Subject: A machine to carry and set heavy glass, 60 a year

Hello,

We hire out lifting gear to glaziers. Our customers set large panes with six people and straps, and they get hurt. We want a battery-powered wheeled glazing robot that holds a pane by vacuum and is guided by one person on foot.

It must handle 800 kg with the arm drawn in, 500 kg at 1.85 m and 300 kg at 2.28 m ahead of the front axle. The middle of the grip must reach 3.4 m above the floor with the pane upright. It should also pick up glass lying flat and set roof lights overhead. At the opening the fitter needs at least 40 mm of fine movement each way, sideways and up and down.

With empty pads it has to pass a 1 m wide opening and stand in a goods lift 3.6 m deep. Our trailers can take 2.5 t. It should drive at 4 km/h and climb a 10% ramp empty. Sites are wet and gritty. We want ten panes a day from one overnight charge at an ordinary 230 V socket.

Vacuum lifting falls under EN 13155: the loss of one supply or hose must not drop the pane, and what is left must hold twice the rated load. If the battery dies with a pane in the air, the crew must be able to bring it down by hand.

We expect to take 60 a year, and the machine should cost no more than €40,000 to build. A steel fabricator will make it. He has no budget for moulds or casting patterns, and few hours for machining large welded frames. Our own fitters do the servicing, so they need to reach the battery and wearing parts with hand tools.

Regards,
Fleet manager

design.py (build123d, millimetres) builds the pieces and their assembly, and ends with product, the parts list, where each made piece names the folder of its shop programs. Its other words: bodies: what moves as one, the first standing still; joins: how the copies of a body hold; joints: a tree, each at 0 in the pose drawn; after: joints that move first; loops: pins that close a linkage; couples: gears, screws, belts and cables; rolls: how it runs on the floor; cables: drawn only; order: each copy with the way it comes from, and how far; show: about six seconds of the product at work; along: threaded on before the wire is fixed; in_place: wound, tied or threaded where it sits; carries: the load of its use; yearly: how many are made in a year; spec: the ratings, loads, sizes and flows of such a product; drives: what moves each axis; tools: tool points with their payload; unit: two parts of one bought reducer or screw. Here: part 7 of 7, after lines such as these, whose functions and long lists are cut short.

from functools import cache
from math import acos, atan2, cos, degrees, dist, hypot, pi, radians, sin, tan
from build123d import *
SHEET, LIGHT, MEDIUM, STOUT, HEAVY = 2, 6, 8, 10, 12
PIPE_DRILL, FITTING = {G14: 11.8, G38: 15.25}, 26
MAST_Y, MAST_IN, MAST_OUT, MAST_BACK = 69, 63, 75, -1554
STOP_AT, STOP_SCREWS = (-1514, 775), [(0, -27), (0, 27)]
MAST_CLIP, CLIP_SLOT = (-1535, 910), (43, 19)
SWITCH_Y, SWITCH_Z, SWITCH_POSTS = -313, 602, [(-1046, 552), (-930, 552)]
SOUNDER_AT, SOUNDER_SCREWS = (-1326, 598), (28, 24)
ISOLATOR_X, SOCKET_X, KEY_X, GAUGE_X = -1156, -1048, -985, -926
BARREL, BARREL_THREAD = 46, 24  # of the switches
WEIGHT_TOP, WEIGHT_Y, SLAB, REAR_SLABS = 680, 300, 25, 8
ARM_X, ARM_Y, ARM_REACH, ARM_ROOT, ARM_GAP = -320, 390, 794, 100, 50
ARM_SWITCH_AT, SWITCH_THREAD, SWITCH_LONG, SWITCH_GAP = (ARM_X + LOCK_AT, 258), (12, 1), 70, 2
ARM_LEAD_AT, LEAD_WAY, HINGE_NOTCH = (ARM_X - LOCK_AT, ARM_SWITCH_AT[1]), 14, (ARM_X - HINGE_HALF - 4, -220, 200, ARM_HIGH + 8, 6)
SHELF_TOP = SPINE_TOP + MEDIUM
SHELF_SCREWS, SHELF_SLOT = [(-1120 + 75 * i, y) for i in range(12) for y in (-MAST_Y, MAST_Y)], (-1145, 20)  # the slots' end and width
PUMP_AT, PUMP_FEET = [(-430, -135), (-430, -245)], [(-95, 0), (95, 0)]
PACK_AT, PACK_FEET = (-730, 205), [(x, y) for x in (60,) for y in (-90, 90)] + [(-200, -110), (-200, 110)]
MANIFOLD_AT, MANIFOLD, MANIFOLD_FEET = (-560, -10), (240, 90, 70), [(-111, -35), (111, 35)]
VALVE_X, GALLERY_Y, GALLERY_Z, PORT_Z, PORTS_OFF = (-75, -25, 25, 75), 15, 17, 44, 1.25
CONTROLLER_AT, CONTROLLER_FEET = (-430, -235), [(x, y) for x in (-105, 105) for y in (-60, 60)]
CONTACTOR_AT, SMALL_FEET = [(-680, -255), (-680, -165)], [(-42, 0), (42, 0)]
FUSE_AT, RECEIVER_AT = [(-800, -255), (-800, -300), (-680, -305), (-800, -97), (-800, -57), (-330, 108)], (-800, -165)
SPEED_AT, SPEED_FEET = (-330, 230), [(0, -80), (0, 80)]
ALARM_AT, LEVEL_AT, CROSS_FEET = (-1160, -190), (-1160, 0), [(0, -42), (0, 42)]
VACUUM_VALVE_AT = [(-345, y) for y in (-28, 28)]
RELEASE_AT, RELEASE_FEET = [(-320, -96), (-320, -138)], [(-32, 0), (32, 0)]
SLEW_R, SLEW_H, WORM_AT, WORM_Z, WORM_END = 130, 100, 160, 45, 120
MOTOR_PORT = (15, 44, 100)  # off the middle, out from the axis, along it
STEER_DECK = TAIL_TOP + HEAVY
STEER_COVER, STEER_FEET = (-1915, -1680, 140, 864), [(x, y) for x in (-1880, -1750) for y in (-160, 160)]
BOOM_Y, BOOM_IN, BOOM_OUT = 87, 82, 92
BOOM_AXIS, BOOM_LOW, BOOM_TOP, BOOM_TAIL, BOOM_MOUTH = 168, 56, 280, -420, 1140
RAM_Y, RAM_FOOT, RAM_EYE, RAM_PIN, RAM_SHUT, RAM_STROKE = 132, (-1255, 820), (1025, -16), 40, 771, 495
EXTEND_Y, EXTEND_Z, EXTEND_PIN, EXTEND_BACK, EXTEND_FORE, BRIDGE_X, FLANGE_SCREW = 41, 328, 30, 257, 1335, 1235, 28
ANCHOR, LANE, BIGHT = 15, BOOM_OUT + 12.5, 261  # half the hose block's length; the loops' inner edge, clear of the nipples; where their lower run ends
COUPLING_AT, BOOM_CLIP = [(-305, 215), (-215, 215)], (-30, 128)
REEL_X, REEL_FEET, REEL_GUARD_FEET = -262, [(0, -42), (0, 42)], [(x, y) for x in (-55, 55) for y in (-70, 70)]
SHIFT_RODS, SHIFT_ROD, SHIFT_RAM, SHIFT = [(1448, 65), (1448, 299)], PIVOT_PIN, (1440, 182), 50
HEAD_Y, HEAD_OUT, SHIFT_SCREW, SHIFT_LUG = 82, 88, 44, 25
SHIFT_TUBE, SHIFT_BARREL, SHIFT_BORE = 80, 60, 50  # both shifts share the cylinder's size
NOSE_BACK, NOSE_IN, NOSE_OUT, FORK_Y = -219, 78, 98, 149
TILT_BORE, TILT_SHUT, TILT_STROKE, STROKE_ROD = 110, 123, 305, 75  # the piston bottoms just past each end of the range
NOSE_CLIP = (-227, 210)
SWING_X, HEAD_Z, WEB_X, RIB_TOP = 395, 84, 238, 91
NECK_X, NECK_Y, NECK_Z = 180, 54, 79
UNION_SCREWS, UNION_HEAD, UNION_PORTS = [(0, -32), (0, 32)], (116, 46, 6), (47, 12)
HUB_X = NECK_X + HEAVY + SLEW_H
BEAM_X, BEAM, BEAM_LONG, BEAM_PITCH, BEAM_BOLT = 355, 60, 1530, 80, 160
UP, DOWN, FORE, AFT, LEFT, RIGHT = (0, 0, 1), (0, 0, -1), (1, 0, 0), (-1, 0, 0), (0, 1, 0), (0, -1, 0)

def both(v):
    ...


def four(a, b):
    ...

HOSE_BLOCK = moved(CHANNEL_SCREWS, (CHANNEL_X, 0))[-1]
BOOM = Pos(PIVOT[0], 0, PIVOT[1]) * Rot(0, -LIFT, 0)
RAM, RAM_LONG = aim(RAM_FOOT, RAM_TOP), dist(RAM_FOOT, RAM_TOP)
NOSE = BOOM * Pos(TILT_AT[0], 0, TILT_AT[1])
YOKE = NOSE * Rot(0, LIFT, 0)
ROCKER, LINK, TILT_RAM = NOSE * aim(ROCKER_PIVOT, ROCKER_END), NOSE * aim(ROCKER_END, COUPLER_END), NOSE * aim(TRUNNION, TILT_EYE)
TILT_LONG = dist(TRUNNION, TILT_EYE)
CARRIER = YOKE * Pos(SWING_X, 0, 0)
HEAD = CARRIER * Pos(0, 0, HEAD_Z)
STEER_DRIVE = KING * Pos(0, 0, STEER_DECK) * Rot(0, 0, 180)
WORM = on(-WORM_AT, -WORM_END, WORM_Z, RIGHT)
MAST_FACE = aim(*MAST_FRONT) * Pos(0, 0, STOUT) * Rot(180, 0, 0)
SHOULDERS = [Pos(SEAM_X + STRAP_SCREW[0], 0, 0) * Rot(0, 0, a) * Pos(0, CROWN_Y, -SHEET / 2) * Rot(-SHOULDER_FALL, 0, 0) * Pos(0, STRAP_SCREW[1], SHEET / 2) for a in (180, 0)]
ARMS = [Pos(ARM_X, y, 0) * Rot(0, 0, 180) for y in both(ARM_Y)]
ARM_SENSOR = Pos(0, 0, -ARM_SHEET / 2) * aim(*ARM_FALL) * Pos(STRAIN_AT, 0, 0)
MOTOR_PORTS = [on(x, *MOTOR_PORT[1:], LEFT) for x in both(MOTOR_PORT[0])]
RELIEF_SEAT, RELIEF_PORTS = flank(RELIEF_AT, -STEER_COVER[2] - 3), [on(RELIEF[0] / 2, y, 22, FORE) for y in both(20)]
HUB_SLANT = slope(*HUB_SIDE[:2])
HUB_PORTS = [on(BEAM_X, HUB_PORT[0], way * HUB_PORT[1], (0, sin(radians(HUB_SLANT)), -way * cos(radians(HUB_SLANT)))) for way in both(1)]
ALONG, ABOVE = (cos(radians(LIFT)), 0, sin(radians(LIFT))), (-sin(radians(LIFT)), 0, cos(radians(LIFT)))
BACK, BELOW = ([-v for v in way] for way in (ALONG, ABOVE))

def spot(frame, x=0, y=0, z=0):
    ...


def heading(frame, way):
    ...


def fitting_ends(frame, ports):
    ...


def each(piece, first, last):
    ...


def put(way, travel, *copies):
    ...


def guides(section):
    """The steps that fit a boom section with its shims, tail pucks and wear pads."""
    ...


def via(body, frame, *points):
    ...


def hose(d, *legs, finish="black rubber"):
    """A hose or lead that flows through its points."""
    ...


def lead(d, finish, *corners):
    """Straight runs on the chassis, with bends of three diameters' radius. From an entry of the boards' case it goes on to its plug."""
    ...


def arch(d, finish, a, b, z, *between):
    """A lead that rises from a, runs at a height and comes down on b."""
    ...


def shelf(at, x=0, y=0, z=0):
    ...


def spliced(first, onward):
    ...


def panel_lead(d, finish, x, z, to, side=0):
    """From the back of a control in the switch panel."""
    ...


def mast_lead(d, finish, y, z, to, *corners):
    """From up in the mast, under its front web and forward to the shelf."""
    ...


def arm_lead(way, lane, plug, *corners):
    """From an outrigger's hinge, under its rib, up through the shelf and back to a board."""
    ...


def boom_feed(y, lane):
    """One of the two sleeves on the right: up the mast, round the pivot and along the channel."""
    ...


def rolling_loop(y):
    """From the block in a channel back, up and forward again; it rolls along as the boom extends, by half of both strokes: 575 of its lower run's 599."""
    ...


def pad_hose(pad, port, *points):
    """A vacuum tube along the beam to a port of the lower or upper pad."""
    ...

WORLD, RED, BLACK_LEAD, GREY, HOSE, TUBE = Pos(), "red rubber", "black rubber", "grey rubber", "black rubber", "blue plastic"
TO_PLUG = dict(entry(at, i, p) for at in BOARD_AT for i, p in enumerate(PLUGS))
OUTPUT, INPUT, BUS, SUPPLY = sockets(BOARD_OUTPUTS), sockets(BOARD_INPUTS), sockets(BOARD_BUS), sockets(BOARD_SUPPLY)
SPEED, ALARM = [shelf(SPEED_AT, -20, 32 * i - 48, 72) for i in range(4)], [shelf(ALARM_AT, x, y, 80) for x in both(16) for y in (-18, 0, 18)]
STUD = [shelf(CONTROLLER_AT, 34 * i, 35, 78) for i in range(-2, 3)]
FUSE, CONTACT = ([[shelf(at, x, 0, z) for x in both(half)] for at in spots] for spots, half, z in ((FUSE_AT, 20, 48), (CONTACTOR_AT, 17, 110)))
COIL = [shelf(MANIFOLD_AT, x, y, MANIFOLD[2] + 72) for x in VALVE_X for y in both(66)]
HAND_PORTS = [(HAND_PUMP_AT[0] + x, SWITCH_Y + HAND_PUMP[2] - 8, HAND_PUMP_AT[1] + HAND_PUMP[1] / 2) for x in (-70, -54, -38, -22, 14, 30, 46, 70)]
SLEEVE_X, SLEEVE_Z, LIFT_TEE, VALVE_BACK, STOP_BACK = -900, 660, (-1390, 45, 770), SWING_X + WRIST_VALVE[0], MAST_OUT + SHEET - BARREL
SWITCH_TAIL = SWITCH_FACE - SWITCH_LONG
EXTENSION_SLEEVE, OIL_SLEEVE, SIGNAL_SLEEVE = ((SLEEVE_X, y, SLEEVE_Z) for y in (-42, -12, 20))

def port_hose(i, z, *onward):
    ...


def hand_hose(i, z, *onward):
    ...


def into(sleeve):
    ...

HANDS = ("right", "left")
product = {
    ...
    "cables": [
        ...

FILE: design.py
        *[arch(5, BLACK_LEAD, minus, STUD[1], 570, (-560, -150)) for _, minus in SUPPLY],
        panel_lead(5, GREY, GAUGE_X, 520, INPUT[1][4]),
        # Vacuum rails and the alarm's supplies
        *[arch(5, RED, CONTACT[0][0], fuse[1], 556) for fuse in FUSE[3:5]],
        *[arch(6, GREY, fuse[0], shelf(at, 18, 0, 80), 610) for fuse, at in zip(FUSE[3:5], VACUUM_VALVE_AT)],
        *[arch(4, BLACK_LEAD, STUD[1], shelf(at, 24, 0, 80), 560) for at in VACUUM_VALVE_AT],
        *[arch(4, GREY, fuse[0], to, 545) for fuse, to in zip(FUSE[3:5], ALARM[4:])],
        panel_lead(4, GREY, KEY_X, 540, ALARM[3]),
        lead(6, GREY, (STOP_AT[0], -STOP_BACK, STOP_AT[1]), (STOP_AT[0], -5, STOP_AT[1]), (-1440, -50, 560), (-1190, -50, 560), (KEY_X, -200, SWITCH_Z), (KEY_X, SWITCH_Y + BARREL, SWITCH_Z)),
        lead(6, GREY, (STOP_AT[0], -STOP_BACK, STOP_AT[1] + 6), (STOP_AT[0], STOP_BACK, STOP_AT[1] + 6)),
        mast_lead(6, GREY, -38, 580, shelf(RECEIVER_AT, -18, -20, 120), (STOP_AT[0], STOP_BACK, STOP_AT[1]), (STOP_AT[0], 5, STOP_AT[1])),
        arch(5, GREY, shelf(RECEIVER_AT, 18, -28, 120), shelf(CONTACTOR_AT[0], 0, 20, 92), 555),
        arch(5, GREY, shelf(RECEIVER_AT, -18, 5, 120), INPUT[0][2], 560),
        # Outputs, inputs and CAN on the chassis
        *[arch(5, GREY, plug, coil, 572 + 5 * i) for i, (plug, coil) in enumerate(zip(OUTPUT[0], COIL))],
        arch(5, GREY, OUTPUT[0][8], shelf(CONTACTOR_AT[1], 0, 20, 92), 540, (-760, -90)),
        mast_lead(5, GREY, 52, 520, OUTPUT[0][9], spot(MAST_FACE, 156, 0, 12), spot(MAST_FACE, 135, 0, 22), spot(MAST_FACE, 135, 0, -25), (-1365, 30, 850)),
        mast_lead(4, BLACK_LEAD, 36, 552, shelf(RECEIVER_AT, 0, 20, 135), spot(MAST_FACE, 156, 4, 12), spot(MAST_FACE, 135, 4, 22), spot(MAST_FACE, 135, 4, -25), (-1372, 24, 850)),
        *[lead(6, GREY, shelf(at, 12, 0, 80), shelf(at, 12, 0, 157), (-414, -131, 565), (-410, -131, 330), (x - 50, y, 300), (x - 50, y, 218)) for at, (x, y) in zip(VACUUM_VALVE_AT, PUMP_AT)],
        *[arch(5, GREY, plugs[11], shelf(at, 0, 10, 66), 618) for plugs, at in zip(OUTPUT, RELEASE_AT)],
        arch(5, GREY, OUTPUT[1][10], shelf(RELEASE_AT[1], 0, -12, 66), 634),
        arch(4, GREY, *[shelf(at, 3, -6, 66) for at in RELEASE_AT], SHELF_TOP + 100, (RELEASE_AT[0][0] + 30, RELEASE_AT[0][1] - 27)),
        *[arch(5, GREY, plugs[1], shelf(at, -16, 14, 40), 626) for plugs, at in zip(INPUT, RELEASE_AT)],
        arch(6, GREY, shelf(RECEIVER_AT, 18, 0, 120), shelf(CONTROLLER_AT, -15, -45, 80), 630),
        arch(6, GREY, shelf(CONTROLLER_AT, 0, -45, 80), BUS[0][0], 648),
        arch(6, GREY, TO_PLUG[BUS[0][1]][-1], TO_PLUG[BUS[1][0]][-1], SHELF_TOP + 62),
        arch(6, GREY, shelf(SPEED_AT, 26, -15, 72), shelf(CONTROLLER_AT, 24, -45, 80), 600),
        arch(5, GREY, shelf(LEVEL_AT, 0, 0, 32), shelf(RECEIVER_AT, -18, 25, 120), 575),
        *[arm_lead(way, 0, plug, (ARM_SWITCH_AT[0], way * SWITCH_TAIL, ARM_SWITCH_AT[1]), (ARM_SWITCH_AT[0], way * 280, ARM_SWITCH_AT[1])) for way, plug in zip(both(1), INPUT[1][2:4])],
        *[spliced(hose(4, via(f"{hand} outrigger", at, (114, 0, 277), (107, 0, 266), (94, 0, 258), (78, 0, 252)), via("chassis", Pos(ARM_LEAD_AT[0], way * ARM_Y, 0), (-34, 0, 214), (-19, -4 * way, 188), (-2, -8 * way, 214), (0, -16 * way, 250), (0, -36 * way, 258), (0, -60 * way, 258))),
                  arm_lead(way, 6, plug, (ARM_LEAD_AT[0], way * (ARM_Y - 60), ARM_LEAD_AT[1]), (ARM_LEAD_AT[0], way * 305, ARM_LEAD_AT[1]), (ARM_X, way * 280, ARM_LEAD_AT[1])))
          for hand, at, way, plug in zip(HANDS, ARMS, both(1), INPUT[0][4:])],
        mast_lead(6, GREY, -26, 595, shelf(RECEIVER_AT, 0, -20, 120), (STEER_COVER[0], 0, STEER_DECK + 100), (-1897, 0, 796), (-1895, -60, 828), (-1850, -122, 840), (-1660, -122, 840), (-1590, -20, 912), (-1470, -15, 905)),
        lead(5, GREY, (-1600, -154, STEER_DECK + WORM_Z), (-1600, -185, STEER_DECK + WORM_Z), (-1650, -185, 730), (-1655, -128, 730), (-1700, -128, 828), (-1860, -128, 828), (-1900, -70, 802), (-1897, -3, 792), (STEER_COVER[0], -3, STEER_DECK + 98)),
        *[lead(4, GREY, plug, (*plug[:2], 560), (SLEEVE_X + 50, 20, 600), (SLEEVE_X + 50, 20, SLEEVE_Z), SIGNAL_SLEEVE) for plug in (*OUTPUT[1][:10], INPUT[1][0], BUS[1][1])],
        *[spliced(hose(5, via(f"{hand} lift barrel", RAM, (262, RAM_Y * way, 112), (200, 122 * way, 100)), via("chassis", WORLD, (-1265, 60 * way, 895), (-1305, 12 * way, 842), (-1345, 4 * way, 820), (-1358, 4 * way, 740), (-1330, 4 * way, 620), (-1230, 4 * way, 545), (-1130, 4 * way, 535))),
                  lead(5, GREY, (-1130, 4 * way, 535), (*plug[:2], 535), plug))
          for hand, way, plug in zip(HANDS, both(1), INPUT[0][::3])],
        lead(5, GREY, (SOUNDER_AT[0] + 35, -325, SOUNDER_AT[1]), (-1260, -325, SOUNDER_AT[1]), (-1230, -230, 535), (*ALARM[0][:2], 535), ALARM[0]),
        arch(5, GREY, OUTPUT[0][10], ALARM[2], 525),
        # Oil and vacuum on the chassis
        *[lead(16, HOSE, shelf(PACK_AT, 30, y, 180), shelf(PACK_AT, 30, y, 280), (x, MANIFOLD_AT[1] + v, SHELF_TOP + 280), (x, MANIFOLD_AT[1] + v, SHELF_TOP + GALLERY_Z), shelf(MANIFOLD_AT, -MANIFOLD[0] / 2 - FITTING, v, GALLERY_Z)) for x, y, v in ((-806, -45, GALLERY_Y), (-806, -10, -GALLERY_Y))],
        *[lead(12, HOSE, shelf(PACK_AT, 85, y, 180), shelf(PACK_AT, 85, y, 260), *into(OIL_SLEEVE)) for y in (-45, -10)],
        *[port_hose(i, 635, (-900, y, 630), (-1385, y, 630), LIFT_TEE) for i, y in ((0, 42), (1, 54))],
        *[port_hose(i, SLEEVE_Z, *into(EXTENSION_SLEEVE)) for i in range(2, 6)],
        # The hand pump draws from the tank, and is teed into both lift lines, the four extension lines and the wrist's feed
        hand_hose(0, 550, (-1170, -100, 550), (-1170, PACK_AT[1], 550), shelf(PACK_AT, -440, 0, 36), shelf(PACK_AT, -400, 0, 36)),
        *[hand_hose(i, 630, (HAND_PORTS[i][0], y, 630)) for i, y in ((1, 42), (2, 54))],
        *[hand_hose(i, 676, (SLEEVE_X + 70, -120, 676), *into(EXTENSION_SLEEVE)) for i in range(3, 7)],
        hand_hose(7, 688, (SLEEVE_X + 90, -120, 688), *into(OIL_SLEEVE)),
        *[port_hose(i, 705, (-900, y + 30, 690), (-1300, y + 30, 690), (-1450, y + 20, 720), (-1470, y, 918), (-1600 - y, y + 10, 918), (*end[:2], 905), end) for i, y, end in zip((6, 7), (2, 16), fitting_ends(STEER_DRIVE * WORM, MOTOR_PORTS))],
        *[lead(10, HOSE, start, (x, *start[1:]), (x, -110, 850), (x, 130, 850), (*end[:2], 860)) for x, start, end in zip((-1572, -1596), fitting_ends(RELIEF_SEAT, RELIEF_PORTS), fitting_ends(STEER_DRIVE * WORM, MOTOR_PORTS))],
        *[lead(10, TUBE, (x + 50, y, 276), (x + 50, y, 340), (-390, -125 + 6 * way, 375), (-390, -125 + 6 * way, 470), shelf(at, -14, -50, 150), shelf(at, -14, -6, 150), shelf(at, -14, -6, 96)) for (x, y), at, way in zip(PUMP_AT, VACUUM_VALVE_AT, (1, -1))],
        *[lead(10, TUBE, (x, 0, 262), (x, 0, 330), (-834, y, 350), (-834, y, 640), (at[0] - 14, at[1] + 6, 640), shelf(at, -14, 6, 96)) for x, y, at in zip((-850, -630), (2, 14), VACUUM_VALVE_AT)],
        *[lead(10, TUBE, shelf(at, 32, 0, 30), shelf(at, 64, 0, 30), shelf(at, 64, 0, z), shelf(to, 16, 0, z), shelf(to, 16, 0, 56)) for at, to, z in zip(VACUUM_VALVE_AT, RELEASE_AT, (150, 190))],
        *[lead(10, TUBE, shelf(at, -16, 0, 56), shelf(at, -16, 0, 220), (-420, at[1], SLEEVE_Z), *into(SIGNAL_SLEEVE)) for at in RELEASE_AT],
        # Lift cylinders, and the two test couplings on the boom's tail
        *[hose(20, via("chassis", WORLD, LIFT_TEE, (-1360, 24 * way + 5, 805), (-1318, 26 * way, 826), (-1275, 60 * way, 868)), via(f"{hand} lift barrel", RAM, (130, 115 * way, 84), (220, RAM_Y * way, 80), (300, RAM_Y * way, 82))) for hand, way in zip(HANDS, both(1))],
        *[hose(10, via("outer boom", BOOM, *[(x + 20, -BOOM_OUT - 62, z - down) for down in (95, 135)]), via("chassis", WORLD, *sag, (-1535, -104 - 6 * way, 1013), (-1478 + 8 * way, -72, 994 - 3 * way), (-1445, -25, 985), (-1425, 30, 900), LIFT_TEE))
          for (x, z), way, sag in zip(COUPLING_AT, both(1), ([(-1736, -146, 1058), (-1635, -130, 1024)], [(-1663, -146, 1078), (-1595, -125, 1034)]))],
        # Right side: the extension hoses, and oil for the wrist
        hose(28, boom_feed(EXTENSION_SLEEVE[1], 1)),
        hose(28, boom_feed(OIL_SLEEVE[1], -1)),
        hose(28, rolling_loop(-LANE - 14), via("middle boom", BOOM, (440, -70, 398), (515, -EXTEND_Y - 4, 390))),
        hose(14, via("middle boom", BOOM, (675, -EXTEND_Y, 386), (715, -30, 392), (775, 30, 392), (815, EXTEND_Y, 386))),
        hose(28, rolling_loop(-LANE - 43), via("middle boom", BOOM, (560, -100, 398), (800, -68, 398)), via("inner boom", BOOM, (1040, -60, 410), (1275, -60, 422)),
             via("nose", NOSE, (-310, -115, 240), (NOSE_CLIP[0], -NOSE_OUT - CLIP_SLOT[1], NOSE_CLIP[1] + CLIP_SLOT[0] - 14.5), (-114, -117, 213), (-20, -117, 165), (32, -117, 101)),
             via("yoke", YOKE, (64, -116, 10), (110, -100, -130), (168, -70, -236), (255, -32, -292), (VALVE_BACK, -28, -292))),
        # Left side: the multi-core lead and both vacuum tubes
        hose(32, via("chassis", WORLD, SIGNAL_SLEEVE, (-1200, 20, SLEEVE_Z), (-1340, 20, 680), (-1405, 15, 790), (-1432, 20, 910), (-1466, 66, 946), (-1500, 93, 953), (MAST_CLIP[0], MAST_OUT + CLIP_SLOT[1], MAST_CLIP[1] + CLIP_SLOT[0]), (-1572, 98, 950), (-1670, 160, 905), (-1780, 176, 886), (-1862, 164, 925), (-1860, 140, 995), (-1790, 120, 1060)),
             via("outer boom", BOOM, (-215, 112, 80), (-130, 111, 160), (BOOM_CLIP[0], BOOM_OUT + CLIP_SLOT[1], BOOM_CLIP[1] + CLIP_SLOT[0]), (90, 122, 171), (200, 136, 171), (300, 136, 171), (HOSE_BLOCK[0] - ANCHOR, 136, 171))),
        hose(32, rolling_loop(LANE + 16), via("middle boom", BOOM, (560, 96, 400), (800, 88, 402)), via("inner boom", BOOM, (1040, 58, 412), (1275, 58, 424)),
             via("nose", NOSE, (-310, 117, 248), (NOSE_CLIP[0], NOSE_OUT + CLIP_SLOT[1], NOSE_CLIP[1] + CLIP_SLOT[0]), (-114, 117, 227), (-20, 118, 170), (32, 119, 101)),
             via("yoke", YOKE, (66, 114, 10), (100, 70, -130), (165, 30, -240), (255, 6, -292), (VALVE_BACK, 4, -292))),
        # Length sensor: its lead, and the wire to the inner boom, of which 1447 to 2597 is drawn out
        hose(12, via("outer boom", BOOM, (-216, 22, 325), (-160, 28, 306), (-100, 32, 318), (-65, 36, 380), (-13, 44, 411), (47, 62, 407), (86, 92, 366), (78, 104, 313), (22, 108, 268), (-30, 138, 215), (-130, 140, 140), (-215, 138, 70)),
             via("chassis", WORLD, (-1740, 130, 1040), (-1620, 112, 1004), (-1520, 98, 992), (-1472, 68, 986), (-1436, 42, 950), (-1415, 46, 840), (-1425, 48, 720), (-1360, 45, 620), (-1190, 30, 615), (-1000, 22, 640), SIGNAL_SLEEVE)),
        hose(2, via("outer boom", BOOM, (REEL_X + 150, 0, BOOM_TOP + 70)), via("inner boom", BOOM, (EXTEND_FORE, 0, EXTEND_Z + 16)), finish="steel"),
        # From the wrist valves to tilt, side shift and swing
        hose(26, via("yoke", YOKE, (VALVE_BACK, -28, -256), (255, -40, -258), (178, -75, -244), (140, -120, -180), (118, -136, -100), (88, -136, 20)),
             via("nose", NOSE, (51, -126, 121), (-6, -118, 193), (-106, -117, 243), (NOSE_CLIP[0], -NOSE_OUT - CLIP_SLOT[1], NOSE_CLIP[1] + CLIP_SLOT[0] + 14.5), (-320, -113, 270)),
             via("inner boom", BOOM, (1275, -28, 432), (1042, -10, 418), (949, 0, 423), (880, 15, 461), (857, 32, 527), (893, 50, 597)), via("tilt barrel", TILT_RAM, (-490, 75, 0), (-410, 78, 0), (-300, 76, 0))),
        hose(5, via("tilt rod", TILT_RAM, *[(TILT_LONG - x, 0, STROKE_ROD) for x in (480, 510)]), via("tilt barrel", TILT_RAM, (-300, 44, 66), (-270, 104, 34), (-150, 114, -50)), via("nose", NOSE, (-290, 117, 264))),
        hose(16, via("yoke", YOKE, (VALVE_BACK, 36, -250), (250, 60, -250), (180, 85, -238), (125, 110, -185)), via("nose", NOSE, (-30, 125, -130), (-130, 185, -45), (-225, 205, 0)), via("inner boom", BOOM, *[(SHIFT_RAM[0] + x, y, SHIFT_RAM[1]) for x, y in ((12, 185), (0, 135), (0, HEAD_OUT + HEAVY))])),
        hose(28, via("yoke", YOKE, (VALVE_BACK, 4, -254), (250, 0, -254), (180, -8, -240), (135, -25, -175), (85, -60, -95), (10, -125, -84), (-46, -180, -126), (-46, -205, -178), (4, -218, -200), (73, -220, -180), (125, -220, -166), (SWING_X - WORM_AT - MOTOR_PORT[1] - FITTING, -220, -165))),
        hose(5, via("yoke", YOKE, (SWING_X - WORM_AT, 154, -165), (225, 178, -165), (185, 186, -200), (190, 165, -250), (270, 80, -270), (VALVE_BACK, 44, -270))),
        # The spiral-wrapped arch to the head, and what it carries
        hose(45, via("yoke", YOKE, (VALVE_BACK, 44, -304), (235, 92, -300), (140, 126, -190), (100, 132, 0), (80, 132, 170), (95, 122, 291), (154, 90, 380), (208, 60, 482), (278, 30, 585), (393, 10, 630)),
             via("slide", HEAD, (94, 10, 510), (154, 20, 417), (172, 28, 285), (163, 25, 171), (140, 12, 125))),
        *[hose(10, via("slide", HEAD, (165, 24, 190), (196 + x / 2, 26 - x / 2, 208), *[(HUB_X - SLEW_H + WORM_Z + x, WORM_AT - MOTOR_PORT[1] - FITTING - out, 220) for out in (30, 0)])) for x in both(MOTOR_PORT[0])],
        hose(14, via("slide", HEAD, (165, 20, 230)), via("carrier", CARRIER, (130, 5, 275), (75, 0, 280), (SHIFT_BARREL / 2, 0, 280))),
        hose(5, via("slide", HEAD, (150, 25, 140), (150, 100, 110), (160, 135, -60), (190, 155, -180), (230, WORM_AT, -182), (HUB_X - SLEW_H + WORM_Z, WORM_AT, -WORM_END - 34))),
        *[hose(10, via("slide", HEAD, (140, 12 + y, 125), (122, y, 100), (120, y, 70), (118, y, 32), (146, 2 * y, 1), (NECK_X + HEAVY - FITTING, 2 * y, 0))) for y in both(UNION_PORTS[1] / 2)],
        # Both vacuum circuits, from the union through the hub's wall to each pad: the right ports feed the inner zones, the left ones the outer
        *[hose(10, via("pad frame", HEAD, *[(x, u * y, v * z) for x, y, z in ((HUB_X + 18 + FITTING, *UNION_PORTS), (352, 47, 13), (372, 46, 36), (362, 48, 68))]), via("pad frame", HEAD * Rot(90 - 90 * u, 0, 0) * HUB_PORTS[u == v], (0, 0, -20))) for u, v in four(1, 1)],
        pad_hose(0, 0, (BEAM_X, -96, -119), (365, -116, -145), (385, -100, -200), (385, -60, -275), (368, -40, -360), (360, -37, -415), (358, -38, -505), (350, -46, -600), (302, -50, -655), (234, -50, -707), (194, -48, -817), (180, -46, -894), (219, -40, -927), (280, 0, -915), (305, 60, -860), (320, 150, -770)),
        pad_hose(0, 1, (BEAM_X, 96, -119), (350, 114, -145), (315, 80, -200), (292, 20, -245), (290, -22, -295), (318, -38, -360), (345, -37, -415), (340, -38, -505), (325, -42, -610), (270, -40, -690), (232, -38, -760), (212, -36, -850), (228, -28, -912), (275, 10, -925), (310, 90, -875), (335, 230, -780)),

        pad_hose(1, 0, (BEAM_X, -96, 119), (360, -112, 145), (366, -62, 190), (363, -41, 222), (360, -37, 250), (350, -41, 310), (343, -51, 400), (352, -37, 520), (356, -48, 600), (352, -90, 640), (345, -150, 560), (355, -205, 430)),
        pad_hose(1, 1, (BEAM_X, 96, 119), (350, 112, 145), (318, 70, 175), (308, 0, 190), (320, -44, 210), (344, -37, 250), (336, -41, 310), (332, -46, 400), (340, -37, 520), (340, -48, 600), (350, -100, 655), (355, -190, 590), (365, -285, 430)),
    ],
    "order": [
        {"put": ["Steering deck-1"]},
        put(DOWN, 530, "Mast cheek-1", "Mast cheek-2"),
        put(AFT, 40, "Tail plate-1"),
        put(DOWN, 320, "Mast apron-1"),
        put(DOWN, 330, "Tail floor-1"),
        put(LEFT, 170, "Mast hub-1"),
        put(AFT, 360, "Mast back-1"),
        put((0.969, 0, 0.248), 1150, "Mast front-1"),
        put(DOWN, 20, "Floor-1"),
        put(RIGHT, 270, "Battery rail-1"),
        put(LEFT, 270, "Battery rail-2"),
        put(FORE, 20, "Front bulkhead-1"),
        put(RIGHT, 40, "Rear sill-1"),
        put(LEFT, 40, "Rear sill-2"),
        put(RIGHT, 60, "Front sill-1"),
        put(LEFT, 60, "Front sill-2"),
        put(UP, 90, *each("Gate lug", 1, 4)),
        put(AFT, 550, "Sill end-1", "Sill end-2"),
        put(FORE, 20, "Axle cheek-1", "Axle cheek-2"),
        put(FORE, 20, "Bumper-1"),
        put(FORE, 20, "Tow lug-1", "Tow lug-2"),
        put(RIGHT, 300, "Rear wall-1"),
        put(LEFT, 300, "Rear wall-2"),
        put(UP, 500, "Side frame-1", "Side frame-2"),
        put(RIGHT, 20, "Foot front-1"),
        put(LEFT, 20, "Foot front-2"),
        put(RIGHT, 20, "Foot back-1"),
        put(LEFT, 20, "Foot back-2"),
        put(FORE, 50, "Inner lug-1", "Inner lug-2"),
        put(FORE, 80, "Pin collar-1"),
        put(RIGHT, 20, "Outer lug-1"),
        put(LEFT, 20, "Outer lug-2"),
        put((-0.2, -0.635, 0.746), 330, "Foot lid-1"),
        put((-0.2, 0.635, 0.746), 330, "Foot lid-2"),
        put(RIGHT, 290, "Hinge rib-1"),
        put(LEFT, 290, "Hinge rib-2"),
        put(RIGHT, 20, "Hinge back-1"),
        put(LEFT, 20, "Hinge back-2"),
        put(RIGHT, 20, "Hinge plate-1", "Hinge plate-2"),
        put(LEFT, 20, "Hinge plate-3", "Hinge plate-4"),
        put(RIGHT, 30, "Hinge web-1"),
        put(LEFT, 30, "Hinge web-2"),
        put(RIGHT, 60, "Pivot bush-1"),
        put(LEFT, 60, "Pivot bush-2"),
        put(FORE, 20, "Grease nipple-1"),
        put((0.969, 0, 0.248), 30, "Front edging-1"),
        put(AFT, 30, "Back edging-1"),
        put(FORE, 30, "Bulkhead edging-1"),
        put(RIGHT, 30, "Cheek edging-1"),
        put(LEFT, 30, "Cheek edging-2"),
        *[{"put": [f"{piece}-{i}"], "path": [[0, -90 * way, 0], [-130, 0, 0], [0, 0, 600]]} for piece in ("Arm switch", "Switch nut") for i, way in enumerate(both(1), 1)],
        put(DOWN, 310, "Transaxle case-1", "Traction motor-1", "Traction rotor-1", "Half shaft-1", "Half shaft-2"),
        put(UP, 310, "Axle shim-1", "Axle shim-2"),
        {"put": [*each("Axle bolt", 1, 4)], "path": [[0, -40, 0], [0, 0, -300]]},
        {"put": [*each("Axle bolt", 5, 8)], "path": [[0, 40, 0], [0, 0, -300]]},
        put(RIGHT, 190, "Front rim-1", "Front tyre-1"),
        put(LEFT, 190, "Front rim-2", "Front tyre-2"),
        put(RIGHT, 90, *each("Front wheel bolt", 1, 8)),
        put(LEFT, 90, *each("Front wheel bolt", 9, 16)),
        {"group": "rear axle", "steps": [
            {"put": ["Kingpin-1"]},
            put(LEFT, 350, "Rear axle-1"),
            put(UP, 400, "Kingpin cone-1"),
            {"group": "kingpin tube", "steps": [
                {"put": ["Kingpin tube-1"]},
                put(DOWN, 50, "Kingpin cup-1"),
                put(UP, 40, "Setting cup-1"),
            ]},
            put(UP, 410, "@kingpin tube"),
            put(UP, 150, "Setting cone-1"),
            put(UP, 130, "Kingpin nut-1"),
        ]},
        put(DOWN, 690, "@rear axle"),
        *[{"put": each("Kingpin screw", first, first + 2), "path": [[0, 0, -60], [0, out, 0]]} for first, out in ((1, 400), (4, -400))],
        put(UP, 520, "Slew housing-1", "Slew ring-1", "Slew worm-1"),
        *[{"put": each("Slew screw", first, first + 2), "path": [[0, 0, -320], [0, out, 0]]} for first, out in ((1, -400), (4, 400))],
        put(LEFT, 120, "Orbital motor-1", "Motor shaft-1"),
        put(LEFT, 190, "Motor screw-1", "Motor screw-2"),
        put(UP, 30, "Motor fitting-1", "Motor fitting-2"),
        put(UP, 420, "Steering cap-1"),
        put(UP, 440, *each("Steering bolt", 1, 6)),
        {"group": "right rear hub", "steps": [
            {"put": ["Rear hub-1"]},
            put(LEFT, 30, "Hub cone-1", "Hub cup-1"),
            put(RIGHT, 40, "Hub cone-2", "Hub cup-2"),
        ]},
        put(RIGHT, 120, "@right rear hub"),
        {"group": "left rear hub", "steps": [
            {"put": ["Rear hub-2"]},
            put(RIGHT, 30, "Hub cone-3", "Hub cup-3"),
            put(LEFT, 40, "Hub cone-4", "Hub cup-4"),
        ]},
        put(LEFT, 120, "@left rear hub"),
        put(RIGHT, 30, "Thrust washer-1"),
        put(LEFT, 30, "Thrust washer-2"),
        put(RIGHT, 30, "Axle nut-1"),
        put(LEFT, 30, "Axle nut-2"),
        put(UP, 50, "Split pin-1", "Split pin-2"),
        put(RIGHT, 30, "Hub cap-1"),
        put(LEFT, 30, "Hub cap-2"),
        put(RIGHT, 180, "Rear rim-1", "Rear tyre-1"),
        put(LEFT, 180, "Rear rim-2", "Rear tyre-2"),
        put(RIGHT, 90, *each("Rear wheel bolt", 1, 5)),
        put(LEFT, 90, *each("Rear wheel bolt", 6, 10)),
        put(LEFT, 420, "Weight rod-1", "Weight rod-2"),
        *[put((LEFT, RIGHT)[i % 2], 270, f"{piece}-{i}") for piece, count in (("Side weight", 4), ("Trim weight", 14)) for i in range(1, count + 1)],
        put(RIGHT, 40, "Weight grip-1"),
        put(LEFT, 40, "Weight grip-2"),
        put(RIGHT, 40, "Weight washer-1", "Weight washer-2"),
        put(LEFT, 40, "Weight washer-3", "Weight washer-4"),
        put(RIGHT, 40, "Weight nut-1", "Weight nut-2"),
        put(LEFT, 40, "Weight nut-3", "Weight nut-4"),
        put(AFT, 30, "Weight stud-1", "Weight stud-2"),
        *[put(AFT, 240, copy) for copy in each("Rear weight", 1, REAR_SLABS)],
        put(AFT, 40, "Stud nut-1", "Stud nut-2"),
        {"group": "steering housing", "steps": [
            {"put": ["Steering cover-1"]},
            put(AFT, 20, "Steering back-1"),
            put(AFT, 20, "Junction box-1"),
            put(AFT, 50, "Junction screw-1", "Junction screw-2"),
            put(RIGHT, 20, "Relief valve-1"),
            put(LEFT, 30, "Relief screw-1", "Relief screw-2"),
            put(FORE, 30, "Relief fitting-1", "Relief fitting-2"),
        ]},
        put(UP, 520, "@steering housing"),
        put(UP, 190, *each("Guard screw", 1, 4)),
        {"group": "right stop", "steps": [
            {"put": ["Stop plate-1"]},
            put(RIGHT, 60, "Stop button-1"),
            put(LEFT, 60, "Ring nut-1"),
        ]},
        put(RIGHT, 140, "@right stop"),
        put(RIGHT, 30, "Stop screw-1", "Stop screw-2"),
        {"group": "left stop", "steps": [
            {"put": ["Stop plate-2"]},
            put(LEFT, 60, "Stop button-2"),
            put(RIGHT, 60, "Ring nut-2"),
        ]},
        put(LEFT, 140, "@left stop"),
        put(LEFT, 30, "Stop screw-3", "Stop screw-4"),
        put((0.969, 0, 0.248), 20, "Signal lamp-1"),
        put((0.969, 0, 0.248), 140, "Unit screw-1", "Unit screw-2"),
        put(RIGHT, 20, "Hose clamp-1"),
        put(LEFT, 20, "Hose clamp-2"),
        put(RIGHT, 60, "Unit screw-3"),
        put(LEFT, 60, "Unit screw-4"),
        {"put": ["Charger-1"], "path": [[-90, 0, 0], [0, 0, 300]]},
        put(UP, 60, "Battery-1", "Battery-2"),
        put(UP, 250, "Battery strap-1", "Battery strap-2"),
        put(UP, 250, *each("Foot screw", 1, 4)),
        put(RIGHT, 60, "Battery gate-1"),
        put(LEFT, 60, "Battery gate-2"),
        put(RIGHT, 70, *each("Gate screw", 1, 4)),
        put(LEFT, 70, *each("Gate screw", 5, 8)),
        {"put": ["Vacuum pump-1", "Vacuum pump-2"], "path": [[-50, 0, 0], [0, 0, 300]]},
        put(UP, 20, "Vacuum tank-1", "Vacuum tank-2"),
        put(UP, 160, *each("Unit screw", 5, 14)),
        put(UP, 810, "Shelf-1"),
        put(UP, 30, *each("Grommet", 1, 4)),
        put(UP, 830, *each("Shelf screw", 1, len(SHELF_SCREWS))),
        put(UP, 20, "Power pack-1"),
        put(UP, 260, *each("Foot screw", 5, 8)),
        {"group": "manifold", "steps": [
            {"put": ["Manifold-1"]},
            put(AFT, 30, "Gallery fitting-1", "Gallery fitting-2"),
            put(RIGHT, 30, *each("Port fitting", 1, 4)),
            put(LEFT, 30, *each("Port fitting", 5, 8)),
            put(FORE, 30, "Gallery plug-1", "Gallery plug-2"),
        ]},
        put(UP, 810, "@manifold"),
        put(UP, 100, "Manifold screw-1", "Manifold screw-2"),
        put(UP, 740, *each("Valve", 1, 4)),
        put(UP, 100, *each("Valve screw", 1, 16)),
        put(UP, 20, "Traction controller-1"),
        put(UP, 20, "Contactor-1", "Contactor-2"),
        put(UP, 20, "Main fuse-1"),
        put(UP, 20, "Control fuse-1"),
        put(UP, 20, "Charge fuse-1"),
        put(UP, 20, "Vacuum fuse-1", "Vacuum fuse-2"),
        put(UP, 20, "Pump fuse-1"),
        put(UP, 20, "Pump controller-1"),
        put(UP, 20, "Alarm unit-1"),
        put(UP, 20, "Level sensor-1"),
        put(UP, 20, "Board case-1"),
        put(UP, 20, "Earth lock washer-1"),
        put(UP, 20, "Earth lug-1"),
        put(UP, 30, "Earth screw-1"),
        put(UP, 20, "Radio receiver-1"),
        put(UP, 20, "Vacuum valve-1", "Vacuum valve-2"),
        put(UP, 20, "Release valve-1", "Release valve-2"),
        put(UP, 160, *each("Release screw", 1, 4)),
        put(UP, 160, *each("Unit screw", 15, 48)),
        put(UP, 80, "Driver board-1", "Driver board-2"),
        put(UP, 80, *each("Board screw", 1, 12)),
        put(UP, 20, "Case lid-1"),
        put(UP, 20, *each("Lid screw", 1, 4)),
        {"group": "switch panel", "steps": [
            {"put": ["Switch panel-1"]},
            put(LEFT, 40, "Hand pump-1"),
            put(RIGHT, 30, *each("Pump screw", 1, 4)),
            put(RIGHT, 20, "Lever clip-1", "Lever clip-2"),
            put(RIGHT, 30, "Clip screw-1", "Clip screw-2"),
        ]},
        {"put": ["@switch panel"], "path": [[0, 0, 120], [0, 30, 0], [0, 0, 300]]},
        put(UP, 270, "Guard screw-5", "Guard screw-6"),
        put(RIGHT, 40, "Pump lever-1"),
        put(RIGHT, 90, "Isolator-1"),
        put(RIGHT, 60, "Charge socket-1"),
        put(RIGHT, 90, "Key switch-1"),
        put(RIGHT, 60, "Battery gauge-1"),
        {"put": ["Ring nut-3"], "path": [[0, 50, 0], [0, 0, 300]]},
        {"put": [*each("Large ring nut", 1, 3)], "path": [[0, 50, 0], [0, 0, 300]]},
        put(RIGHT, 60, "Panel post-1", "Panel post-2"),
        {"put": ["Post nut-1", "Post nut-2"], "path": [[0, 70, 0], [0, 0, 300]]},
        {"group": "right cover", "steps": [
            {"put": ["Right panel-1"]},
            put(LEFT, 20, "Sounder-1"),
            put(RIGHT, 30, *each("Small screw", 1, 4)),
            put(RIGHT, 20, "Lower door-1", "Upper door-1"),
            put(RIGHT, 20, "Hinge leaf-1", "Door leaf-1"),
            put(RIGHT, 20, "Hinge leaf-2", "Door leaf-2"),
            put(RIGHT, 40, *each("Small screw", 5, 8)),
            put(RIGHT, 30, *each("Small screw", 9, 12)),
            put(LEFT, 20, *each("Hinge nut", 1, 4)),
            put(LEFT, 20, *each("Hinge nut", 5, 8)),
        ]},
        put(RIGHT, 80, "@right cover"),
        put(RIGHT, 30, "Cover screw-1", "Cover screw-2", "Window screw-1"),
        put(LEFT, 30, "Left panel-1"),
        put(UP, 450, "Front panel-1", "Front panel-2"),
        put(UP, 320, "Vent panel-1"),
        put(UP, 320, "Left vent panel-1"),
        {"group": "top cover", "steps": [
            {"put": ["Top cover-1"]},
            put(DOWN, 90, "Seam strap-1"),
            *[put(heading(at, way), 30, f"{piece}-{i}") for piece, way in (("Seam screw", UP), ("Seam nut", DOWN)) for i, at in enumerate(SHOULDERS, 1)],
        ]},
        put(FORE, 1760, "@top cover"),
        {"group": "hood", "steps": [
            {"put": ["Hood slope-1"]},
            put(AFT, 40, "Hood top-1"),
            put(FORE, 50, "Hood nose-1"),
            put(FORE, 50, "Nose panel-1"),
        ]},
        put(UP, 960, "@hood"),
        put(RIGHT, 120, *each("Cover screw", 3, 24)),
        put(LEFT, 120, *each("Cover screw", 25, 46)),
        put(RIGHT, 30, *each("Cover screw", 47, 50)),
        put(LEFT, 30, *each("Cover screw", 51, 54)),
        put(FORE, 30, *each("Cover screw", 55, 59)),
        put(RIGHT, 20, "Latch base-1", "Latch lever-1"),
        put(RIGHT, 20, "Latch base-2", "Latch lever-2"),
        put(RIGHT, 40, *each("Small screw", 13, 16)),
        {"group": "right outrigger", "steps": [
            {"put": ["Arm root-1"]},
            put(AFT, 20, "Arm side-1", "Arm side-2"),
            put(UP, 120, "Jack nut-1"),
            put(UP, 80, "Arm top-1"),
            put(FORE, 30, "Arm ear-1", "Arm ear-2"),
            put(DOWN, 200, "Strain sensor-1"),
            put(heading(ARMS[0] * ARM_SENSOR, UP), 40, "Sensor screw-1", "Sensor screw-2"),
            {"group": "right spindle", "steps": [
                {"put": ["Jack screw-1"]},
                put(DOWN, 270, "Jack lock nut-1"),
            ]},
            put(UP, 180, "@right spindle"),
            put(DOWN, 60, "Jack lock nut-2"),
            put(DOWN, 40, "Jack foot-1", "Foot socket-1"),
            put(RIGHT, 20, "Jack nipple-1"),
            put(AFT, 70, "Tommy bar-1"),
            put(AFT, 60, "Tommy grip-1"),
            put(RIGHT, 20, "Arm handle-1"),
            put(RIGHT, 40, "Unit screw-49"),
        ]},
        put(RIGHT, 120, "@right outrigger"),
        put(UP, 190, "Arm pin-1"),
        put(DOWN, 20, "Pin cap-1"),
        put(UP, 20, "Pin cap-2"),
        put(DOWN, 40, "Cap screw-1"),
        put(UP, 40, "Cap screw-2"),
        put(UP, 200, "Lock pin-1"),
        {"group": "left outrigger", "steps": [
            {"put": ["Arm root-2"]},
            put(AFT, 20, "Arm side-3", "Arm side-4"),
            put(UP, 120, "Jack nut-2"),
            put(UP, 80, "Arm top-2"),
            put(FORE, 30, "Arm ear-3", "Arm ear-4"),
            put(DOWN, 200, "Strain sensor-2"),
            put(heading(ARMS[1] * ARM_SENSOR, UP), 40, "Sensor screw-3", "Sensor screw-4"),
            {"group": "left spindle", "steps": [
                {"put": ["Jack screw-2"]},
                put(DOWN, 270, "Jack lock nut-3"),
            ]},
            put(UP, 180, "@left spindle"),
            put(DOWN, 60, "Jack lock nut-4"),
            put(DOWN, 40, "Jack foot-2", "Foot socket-2"),
            put(LEFT, 20, "Jack nipple-2"),
            put(AFT, 70, "Tommy bar-2"),
            put(AFT, 60, "Tommy grip-2"),
            put(LEFT, 20, "Arm handle-2"),
            put(LEFT, 40, "Unit screw-50"),
        ]},
        put(LEFT, 120, "@left outrigger"),
        put(UP, 190, "Arm pin-2"),
        put(DOWN, 20, "Pin cap-3"),
        put(UP, 20, "Pin cap-4"),
        put(DOWN, 40, "Cap screw-3"),
        put(UP, 40, "Cap screw-4"),
        put(UP, 200, "Lock pin-2"),
        *[step for i, hand in enumerate(HANDS, 1) for step in ({"group": f"{hand} lift cylinder", "steps": [
            {"put": [f"Lift barrel-{i}", f"Lift rod-{i}"]},
            put(LEFT, 60, *each("Lift bush", 2 * i - 1, 2 * i)),
        ]}, put((0.756, 0, 0.655), 500, f"@{hand} lift cylinder"))],
        put(LEFT, 370, "Lift pin-1"),
        put(UP, 50, "Cross screw-1"),
        put((-0.609, 0, 0.793), 20, "Lift valve-1", "Lift valve-2"),
        put((-0.609, 0, 0.793), 60, *each("Lift valve screw", 1, 4)),
        {"group": "boom", "steps": [
            {"put": ["Boom floor-1"]},
            put(RIGHT, 20, "Boom side-1"),
            put(LEFT, 20, "Boom side-2"),
            put(ABOVE, 180, "Boom roof-1"),
            put(BACK, 40, "Boom end-1"),
            put(RIGHT, 20, "Pivot boss-1"),
            put(LEFT, 20, "Pivot boss-2"),
            put(RIGHT, 20, "Eye spacer-1"),
            put(LEFT, 20, "Eye spacer-2"),
            put(RIGHT, 20, "Eye bridge-1"),
            put(LEFT, 20, "Eye bridge-2"),
            put(RIGHT, 20, "Eye lug-1"),
            put(LEFT, 20, "Eye lug-2"),
            put(BELOW, 80, "Pin collar-2"),
            put(ABOVE, 130, "Small pin collar-1"),
            {"group": "telescope", "steps": [
                {"put": ["Middle tube-1"]},
                *[put(BACK, 180, copy) for copy in each("Diaphragm", 1, 3)[::-1]],
                put(RIGHT, 20, "Collar-1"),
                put(LEFT, 20, "Collar-2"),
                put(ABOVE, 20, "Cylinder bridge-1"),
                put(RIGHT, 20, "Bridge cheek-1"),
                put(LEFT, 20, "Bridge cheek-2"),
                {"group": "inner boom", "steps": [
                    {"put": ["Inner tube-1"]},
                    put(ALONG, 20, "Head wall-1"),
                    put(RIGHT, 20, "Head plate-1"),
                    put(LEFT, 20, "Head plate-2"),
                    put(RIGHT, 20, "Guard arm-1"),
                    put(LEFT, 20, "Guard arm-2"),
                    put(LEFT, 190, "Shift tube-1", "Shift tube-2"),
                    put(RIGHT, 60, "Pivot bush-3", "Pivot bush-5"),
                    put(LEFT, 60, "Pivot bush-4", "Pivot bush-6"),
                    put(BELOW, 20, "Grease nipple-2"),
                    put(ABOVE, 20, "Grease nipple-3"),
                    *guides(0),
                ]},
                put(ALONG, 1500, "@inner boom"),
                put(BELOW, 30, *each("Pad screw", 1, 4)),
                put(ABOVE, 30, *each("Pad screw", 5, 8)),
                put(RIGHT, 50, "Long side puck-1", "Long side puck-2"),
                put(LEFT, 50, "Long side puck-3", "Long side puck-4"),
                put(RIGHT, 30, "Puck disc-1", "Puck disc-2"),
                put(LEFT, 30, "Puck disc-3", "Puck disc-4"),
                put(RIGHT, 30, "Puck holder-1", "Puck holder-2"),
                put(LEFT, 30, "Puck holder-3", "Puck holder-4"),
                put(RIGHT, 30, *each("Holder screw", 1, 8)),
                put(LEFT, 30, *each("Holder screw", 9, 16)),
                put(RIGHT, 20, "Setting nut-1", "Setting nut-2"),
                put(LEFT, 20, "Setting nut-3", "Setting nut-4"),
                put(RIGHT, 30, "Setting screw-1", "Setting screw-2"),
                put(LEFT, 30, "Setting screw-3", "Setting screw-4"),
                *guides(1),
            ]},
            put(ALONG, 1490, "@telescope"),
            put(RIGHT, 40, "Mouth wiper-1"),
            put(LEFT, 40, "Mouth wiper-2"),
            {"put": ["Wiper sleeve-1", "Wiper sleeve-2"], "path": [[27.0, 0, 7.2], [0, -200, 0]]},
            {"put": ["Wiper sleeve-3", "Wiper sleeve-4"], "path": [[27.0, 0, 7.2], [0, 200, 0]]},
            {"put": ["Wiper screw-1", "Wiper screw-2"], "path": [[36.7, 0, 9.8], [0, -200, 0]]},
            {"put": ["Wiper screw-3", "Wiper screw-4"], "path": [[36.7, 0, 9.8], [0, 200, 0]]},
            put(BELOW, 30, *each("Long pad screw", 1, 4)),
            put(ABOVE, 30, *each("Long pad screw", 5, 8)),
            put(RIGHT, 20, "Grease nipple-4", "Grease nipple-5"),
            put(LEFT, 20, "Grease nipple-6", "Grease nipple-7"),
            put(RIGHT, 30, "Grease nipple-8"),
            put(LEFT, 30, "Grease nipple-9"),
            put(RIGHT, 40, "Side puck-1", "Side puck-2"),
            put(LEFT, 40, "Side puck-3", "Side puck-4"),
            put(RIGHT, 20, "Puck disc-5", "Puck disc-6"),
            put(LEFT, 20, "Puck disc-7", "Puck disc-8"),
            put(RIGHT, 20, "Puck holder-5", "Puck holder-6"),
            put(LEFT, 20, "Puck holder-7", "Puck holder-8"),
            put(RIGHT, 30, *each("Holder screw", 17, 24)),
            put(LEFT, 30, *each("Holder screw", 25, 32)),
            put(RIGHT, 20, "Setting nut-5", "Setting nut-6"),
            put(LEFT, 20, "Setting nut-7", "Setting nut-8"),
            put(RIGHT, 30, "Setting screw-5", "Setting screw-6"),
            put(LEFT, 30, "Setting screw-7", "Setting screw-8"),
            put(ABOVE, 100, "First barrel-1", "First rod-1"),
            put(ABOVE, 100, "Second barrel-1", "Second rod-1"),
            put(ALONG, 150, *each("Flange screw", 1, 8)),
            put(LEFT, 200, "Rear extension pin-1"),
            put(ABOVE, 40, "Small cross screw-1"),
            put(LEFT, 200, "Front extension pin-1"),
            put(RIGHT, 20, "Pin cap-5"),
            put(LEFT, 20, "Pin cap-6"),
            put(RIGHT, 40, "Cap screw-5"),
            put(LEFT, 40, "Cap screw-6"),
            put(RIGHT, 20, "Cheek cap-1"),
            put(LEFT, 20, "Cheek cap-2"),
            put(RIGHT, 30, "Cheek screw-1", "Cheek screw-2"),
            put(LEFT, 30, "Cheek screw-3", "Cheek screw-4"),
            put(ABOVE, 90, "Hose guard-1"),
            put(RIGHT, 30, "Cover screw-60", "Cover screw-61"),
            put(LEFT, 30, "Cover screw-62", "Cover screw-63"),
            put(LEFT, 260, "Shift barrel-1", "Shift rod-1"),
            put(LEFT, 40, "Shift screw-1", "Shift screw-2"),
            put(LEFT, 30, "Hose channel-1"),
            put(RIGHT, 30, "Hose channel-2"),
            put(RIGHT, 90, "Cover screw-64", "Cover screw-65"),
            put(LEFT, 90, "Cover screw-66", "Cover screw-67"),
            put(ABOVE, 90, "Hose block-1", "Hose block-2"),
            put(RIGHT, 80, "Unit screw-51"),
            put(LEFT, 80, "Unit screw-52"),
            put(RIGHT, 80, "Manual canister-1"),
            put(RIGHT, 20, "Coupling-1", "Coupling nipple-1", "Coupling tail-1"),
            put(RIGHT, 90, "Coupling-2", "Coupling nipple-2", "Coupling tail-2"),
            put(RIGHT, 20, "Hose clamp-3"),
            put(LEFT, 20, "Hose clamp-4"),
            put(RIGHT, 60, "Unit screw-53"),
            put(LEFT, 60, "Unit screw-54"),
            put(RIGHT, 110, *each("Unit screw", 55, 58)),
            put(ABOVE, 20, "Length sensor-1"),
            put(ABOVE, 120, "Unit screw-59", "Unit screw-60"),
            put(ABOVE, 110, "Sensor guard-1"),
            put(ABOVE, 150, *each("Cover screw", 68, 71)),
        ]},
        put(UP, 510, "@boom"),
        put(LEFT, 220, "Pivot pin-1"),
        put(RIGHT, 20, "Keeper-1"),
        put(LEFT, 20, "Keeper-2"),
        put(RIGHT, 40, "Large cap screw-1"),
        put(LEFT, 40, "Large cap screw-2"),
        put(RIGHT, 30, "Keeper screw-1", "Keeper screw-3"),
        put(LEFT, 30, "Keeper screw-2", "Keeper screw-4"),
        put(LEFT, 350, "Lift pin-2"),
        put(BELOW, 50, "Cross screw-2"),
        put(RIGHT, 30, "Large pin cap-1", "Large pin cap-3"),
        put(LEFT, 30, "Large pin cap-2", "Large pin cap-4"),
        put(RIGHT, 50, "Large cap screw-3", "Large cap screw-5"),
        put(LEFT, 50, "Large cap screw-4", "Large cap screw-6"),
        {"group": "nose", "steps": [
            {"put": ["Nose wall-1"]},
            put(ALONG, 130, "Nose cheek-1", "Nose cheek-2"),
            put(LEFT, 260, "Tilt hub-1"),
            put(LEFT, 70, "Nose rib-1", "Nose rib-2"),
            put(RIGHT, 70, "Nose rib-3", "Nose rib-4"),
            put(RIGHT, 20, "Fork plate-1"),
            put(LEFT, 20, "Fork plate-2"),
            put(RIGHT, 20, "Fork boss-1", "Fork boss-2"),
            put(LEFT, 20, "Fork boss-3", "Fork boss-4"),
            put(RIGHT, 20, "Shift lug-1"),
            put(RIGHT, 60, "Guide bush-1"),
            put(LEFT, 60, "Guide bush-2"),
            put(ALONG, 20, "Grease nipple-10"),
            put(RIGHT, 20, "Hose clamp-5"),
            put(LEFT, 20, "Hose clamp-6"),
            put(RIGHT, 60, "Unit screw-61"),
            put(LEFT, 60, "Unit screw-62"),
            {"group": "rocker", "steps": [
                {"put": ["Rocker hub-1"]},
                put(RIGHT, 60, "Rocker plate-1"),
                put(LEFT, 60, "Rocker plate-2"),
                put(RIGHT, 50, "Link bush-1"),
                put(LEFT, 50, "Link bush-2"),
                put((0.635, 0, 0.773), 20, "Grease nipple-11"),
            ]},
            put(ABOVE, 370, "@rocker"),
            put(LEFT, 250, "Rocker pin-1"),
            put(RIGHT, 70, "Pin cap-7"),
            put(LEFT, 70, "Pin cap-8"),
            put(RIGHT, 80, "Cap screw-7"),
            put(LEFT, 80, "Cap screw-8"),
            put(ABOVE, 170, "Tilt barrel-1", "Tilt rod-1", "Tilt sensor-1"),
            put(RIGHT, 80, "Collar screw-1"),
            put(RIGHT, 70, "Trunnion-1"),
            put(LEFT, 70, "Trunnion-2"),
            put(RIGHT, 30, *each("Trunnion screw", 1, 6)),
            put(LEFT, 30, *each("Trunnion screw", 7, 12)),
            put(LEFT, 100, "Rod pin-1"),
            put(RIGHT, 20, "Pin cap-9"),
            put(LEFT, 20, "Pin cap-10"),
            put(RIGHT, 40, "Cap screw-9"),
            put(LEFT, 40, "Cap screw-10"),
            {"group": "right coupler", "steps": [
                {"put": ["Coupler-1"]},
                put(LEFT, 40, "Coupler bush-1", "Coupler bush-2"),
            ]},
            put(RIGHT, 20, "@right coupler"),
            {"group": "left coupler", "steps": [
                {"put": ["Coupler-2"]},
                put(LEFT, 40, "Coupler bush-3", "Coupler bush-4"),
            ]},
            put(LEFT, 20, "@left coupler"),
            put(LEFT, 140, "Coupler pin-1"),
            put(RIGHT, 20, "Pin cap-11"),
            put(LEFT, 20, "Pin cap-12"),
            put(RIGHT, 60, "Cap screw-11"),
            put(LEFT, 60, "Cap screw-12"),
        ]},
        put(ALONG, 490, "@nose"),
        put(LEFT, 340, "Shift guide-1", "Shift guide-2"),
        put(RIGHT, 20, "Rod cap-1", "Rod cap-3"),
        put(LEFT, 20, "Rod cap-2", "Rod cap-4"),
        put(RIGHT, 40, "Large cap screw-7", "Large cap screw-9"),
        put(LEFT, 40, "Large cap screw-8", "Large cap screw-10"),
        put(RIGHT, 60, "Lug screw-1"),
        {"group": "wrist", "steps": [
            {"put": ["Yoke floor-1"]},
            put(RIGHT, 20, "Yoke side-1"),
            put(LEFT, 20, "Yoke side-2"),
            put(FORE, 250, "Yoke web-1"),
            put(AFT, 300, "Yoke rib-1"),
            put(AFT, 90, "Yoke lug-1", "Yoke lug-2"),
            put(UP, 40, "Yoke roof-1"),
            {"group": "carrier", "steps": [
                {"put": ["Carrier floor-1"]},
                put(UP, 20, "Carrier side-1", "Carrier side-2"),
                put(UP, 20, "Carrier roof-1"),
                put(UP, 20, "Carrier boss-1"),
                {"group": "slide", "steps": [
                    {"put": ["Slide floor-1"]},
                    put(UP, 20, "Neck side-1", "Neck side-2"),
                    put(UP, 20, "Slide roof-1"),
                    put(UP, 190, "Guide tube-1", "Guide tube-2"),
                    put(FORE, 20, "Neck flange-1"),
                    put(DOWN, 60, "Guide bush-3", "Guide bush-5"),
                    put(UP, 60, "Guide bush-4", "Guide bush-6"),
                    put(AFT, 20, "Grease nipple-12", "Grease nipple-13"),
                    put(UP, 170, "Rise barrel-1", "Rise rod-1"),
                    put(DOWN, 50, "Rod screw-1"),
                ]},
                put(FORE, 130, "@slide"),
                put(UP, 90, "Barrel bolt-1"),
                put(UP, 50, "Swing bush-1"),
                put(UP, 440, "Rise guide-1", "Rise guide-2"),
                put(UP, 20, "Keeper-3", "Keeper-4"),
                put(UP, 40, "Large cap screw-11", "Large cap screw-12"),
                put(UP, 30, *each("Keeper screw", 5, 8)),
                put(DOWN, 20, "Slew housing-2", "Slew ring-2", "Slew worm-2"),
                put(UP, 50, *each("Slew screw", 7, 12)),
            ]},
            put(FORE, 370, "@carrier"),
            put(DOWN, 50, *each("Slew screw", 13, 18)),
            put(UP, 70, "Trunnion-3"),
            put(UP, 30, *each("Trunnion screw", 13, 18)),
            put(RIGHT, 110, "Swing motor-1", "Swing motor shaft-1"),
            put(RIGHT, 190, "Motor screw-3", "Motor screw-4"),
            put(AFT, 30, "Motor fitting-3", "Motor fitting-4"),
            put(DOWN, 30, "Wrist valve-1"),
            put(DOWN, 120, "Foot screw-9", "Foot screw-10"),
            put(DOWN, 110, "Valve guard-1"),
            put(DOWN, 140, *each("Guard screw", 7, 10)),
            put(FORE, 140, "Slew housing-3", "Slew ring-3", "Slew worm-3"),
            {"put": ["Slew screw-19", "Slew screw-24"], "path": [[-40, 0, 0], [0, -400, 0]]},
            {"put": [*each("Slew screw", 20, 23)], "path": [[-40, 0, 0], [0, 400, 0]]},
            {"group": "union", "steps": [
                {"put": ["Union body-1", "Union rotor-1"]},
                put(AFT, 20, "Union fitting-1", "Union fitting-2"),
                put(FORE, 20, *each("Union fitting", 3, 6)),
            ]},
            put(FORE, 140, "@union"),
            put(FORE, 160, "Union screw-1", "Union screw-2"),
            put(UP, 70, "Rotation motor-1", "Motor shaft-2"),
            put(UP, 190, "Motor screw-5", "Motor screw-6"),
            put(RIGHT, 30, "Motor fitting-5", "Motor fitting-6"),
        ]},
        put(FORE, 270, "@wrist"),
        put(LEFT, 360, "Tilt pin-1"),
        put(RIGHT, 20, "Large pin cap-5"),
        put(LEFT, 20, "Large pin cap-6"),
        put(RIGHT, 40, "Large cap screw-13"),
        put(LEFT, 40, "Large cap screw-14"),
        put(LEFT, 360, "Yoke pin-1"),
        put(RIGHT, 20, "Pin cap-13"),
        put(LEFT, 20, "Pin cap-14"),
        put(RIGHT, 40, "Cap screw-13"),
        put(LEFT, 40, "Cap screw-14"),
        {"group": "hub", "steps": [
            {"put": ["Hub front-1"]},
            put(AFT, 20, "Beam sleeve-1"),
            put(AFT, 90, "Hub side-1", "Hub side-2"),
            put(AFT, 20, "Hub back-1"),
        ]},
        put(FORE, 60, "@hub"),
        put(FORE, 130, *each("Slew screw", 25, 30)),
        *[put((0, u * sin(radians(HUB_SLANT)), v * cos(radians(HUB_SLANT))), 80, f"Hub union-{i}") for i, (u, v) in enumerate(((-1, -1), (-1, 1), (1, 1), (1, -1)), 1)],
        put(UP, 1160, "Beam-1"),
        put(FORE, 20, *each("Clamp nut", 1, 4)),
        put(FORE, 30, *each("Clamp screw", 1, 4)),
        put(LEFT, 30, "Beam stop-1", "Beam stop-2"),
        put(DOWN, 20, "Beam cap-1"),
        put(UP, 20, "Beam cap-2"),
        *[step for i, name in enumerate(("lower pad", "upper pad")) for step in ({"group": name, "steps": [
            {"put": [f"Pad disc-{i + 1}"]},
            put(AFT, 20, f"Saddle plate-{i + 1}"),
            put(FORE, 20, f"Pad spider-{i + 1}"),
            put(FORE, 20, *each("Pad buffer", 8 * i + 1, 8 * i + 4)),
            put(FORE, 70, *each("Pad stud", 4 * i + 1, 4 * i + 4)),
            put(AFT, 30, *each("Pad buffer", 8 * i + 5, 8 * i + 8)),
            put(AFT, 20, *each("Stud washer", 4 * i + 1, 4 * i + 4)),
            put(FORE, 20, f"Pad plate-{i + 1}"),
            put(AFT, 120, *each("Stud screw", 4 * i + 1, 4 * i + 4)),
            put(FORE, 20, f"Outer seal-{i + 1}"),
            put(FORE, 30, f"Inner seal-{i + 1}"),
            put(FORE, 30, f"Outer mat-{i + 1}", f"Inner mat-{i + 1}"),
            put(AFT, 20, *each("Pad fitting", 2 * i + 1, 2 * i + 2)),
            put(AFT, 20, *each("Pad gauge", 2 * i + 1, 2 * i + 2)),
        ]}, put(FORE, 60, f"@{name}"))],
        put(AFT, 80, "Beam strap-1", "Beam strap-2"),
        put(AFT, 90, *each("Strap screw", 1, 8)),
        put(RIGHT, 100, "Beam pin-1", "Beam pin-2"),
        put(LEFT, 30, "Beam nut-1", "Beam nut-2"),
        put(RIGHT, 140, "Beam pin-3", "Beam pin-4"),
        put(LEFT, 50, "Beam nut-3", "Beam nut-4"),
        {"put": [*each("Hose tie", 1, 4)], "in_place": "tied"},
        put(FORE, 20, "Pane-1"),
    ],
    "show": [
        {"move": {"roll": 600}, "seconds": 1.2},
        {"move": {"lift": 25, "tilt": -25, "extension 1": 650, "extension 2": 500}, "seconds": 2},
        {"move": {"rotation": 90, "swing": 30, "steer": 45}, "seconds": 1.5},
        {"move": {"swing": 0, "side shift": 50, "vertical shift": 75}, "seconds": 1},
        {"move": {"lift": 45, "tilt": 45, "steer": 0}, "seconds": 1.5},
    ],
    "carries": [{"on": ["Pad plate-1", "Pad plate-2"], "newtons": 7850}],
    "spec": {
        "grams": 2190000,
        "volts": 24,
        "loads": [{"in": "Manifold-1", "bar": 210}],
        # The pressure and tank galleries, each from its fitting to the farthest valve
        "flows": [{"of": "oil", "bar": 210, "bore": 6, "in": list(shelf(MANIFOLD_AT, 2 - MANIFOLD[0] / 2 - FITTING, way * GALLERY_Y, GALLERY_Z)), "out": list(shelf(MANIFOLD_AT, VALVE_X[-1] + way * 10.4, PORTS_OFF, MANIFOLD[2] - 2))} for way in both(1)],
    },
}
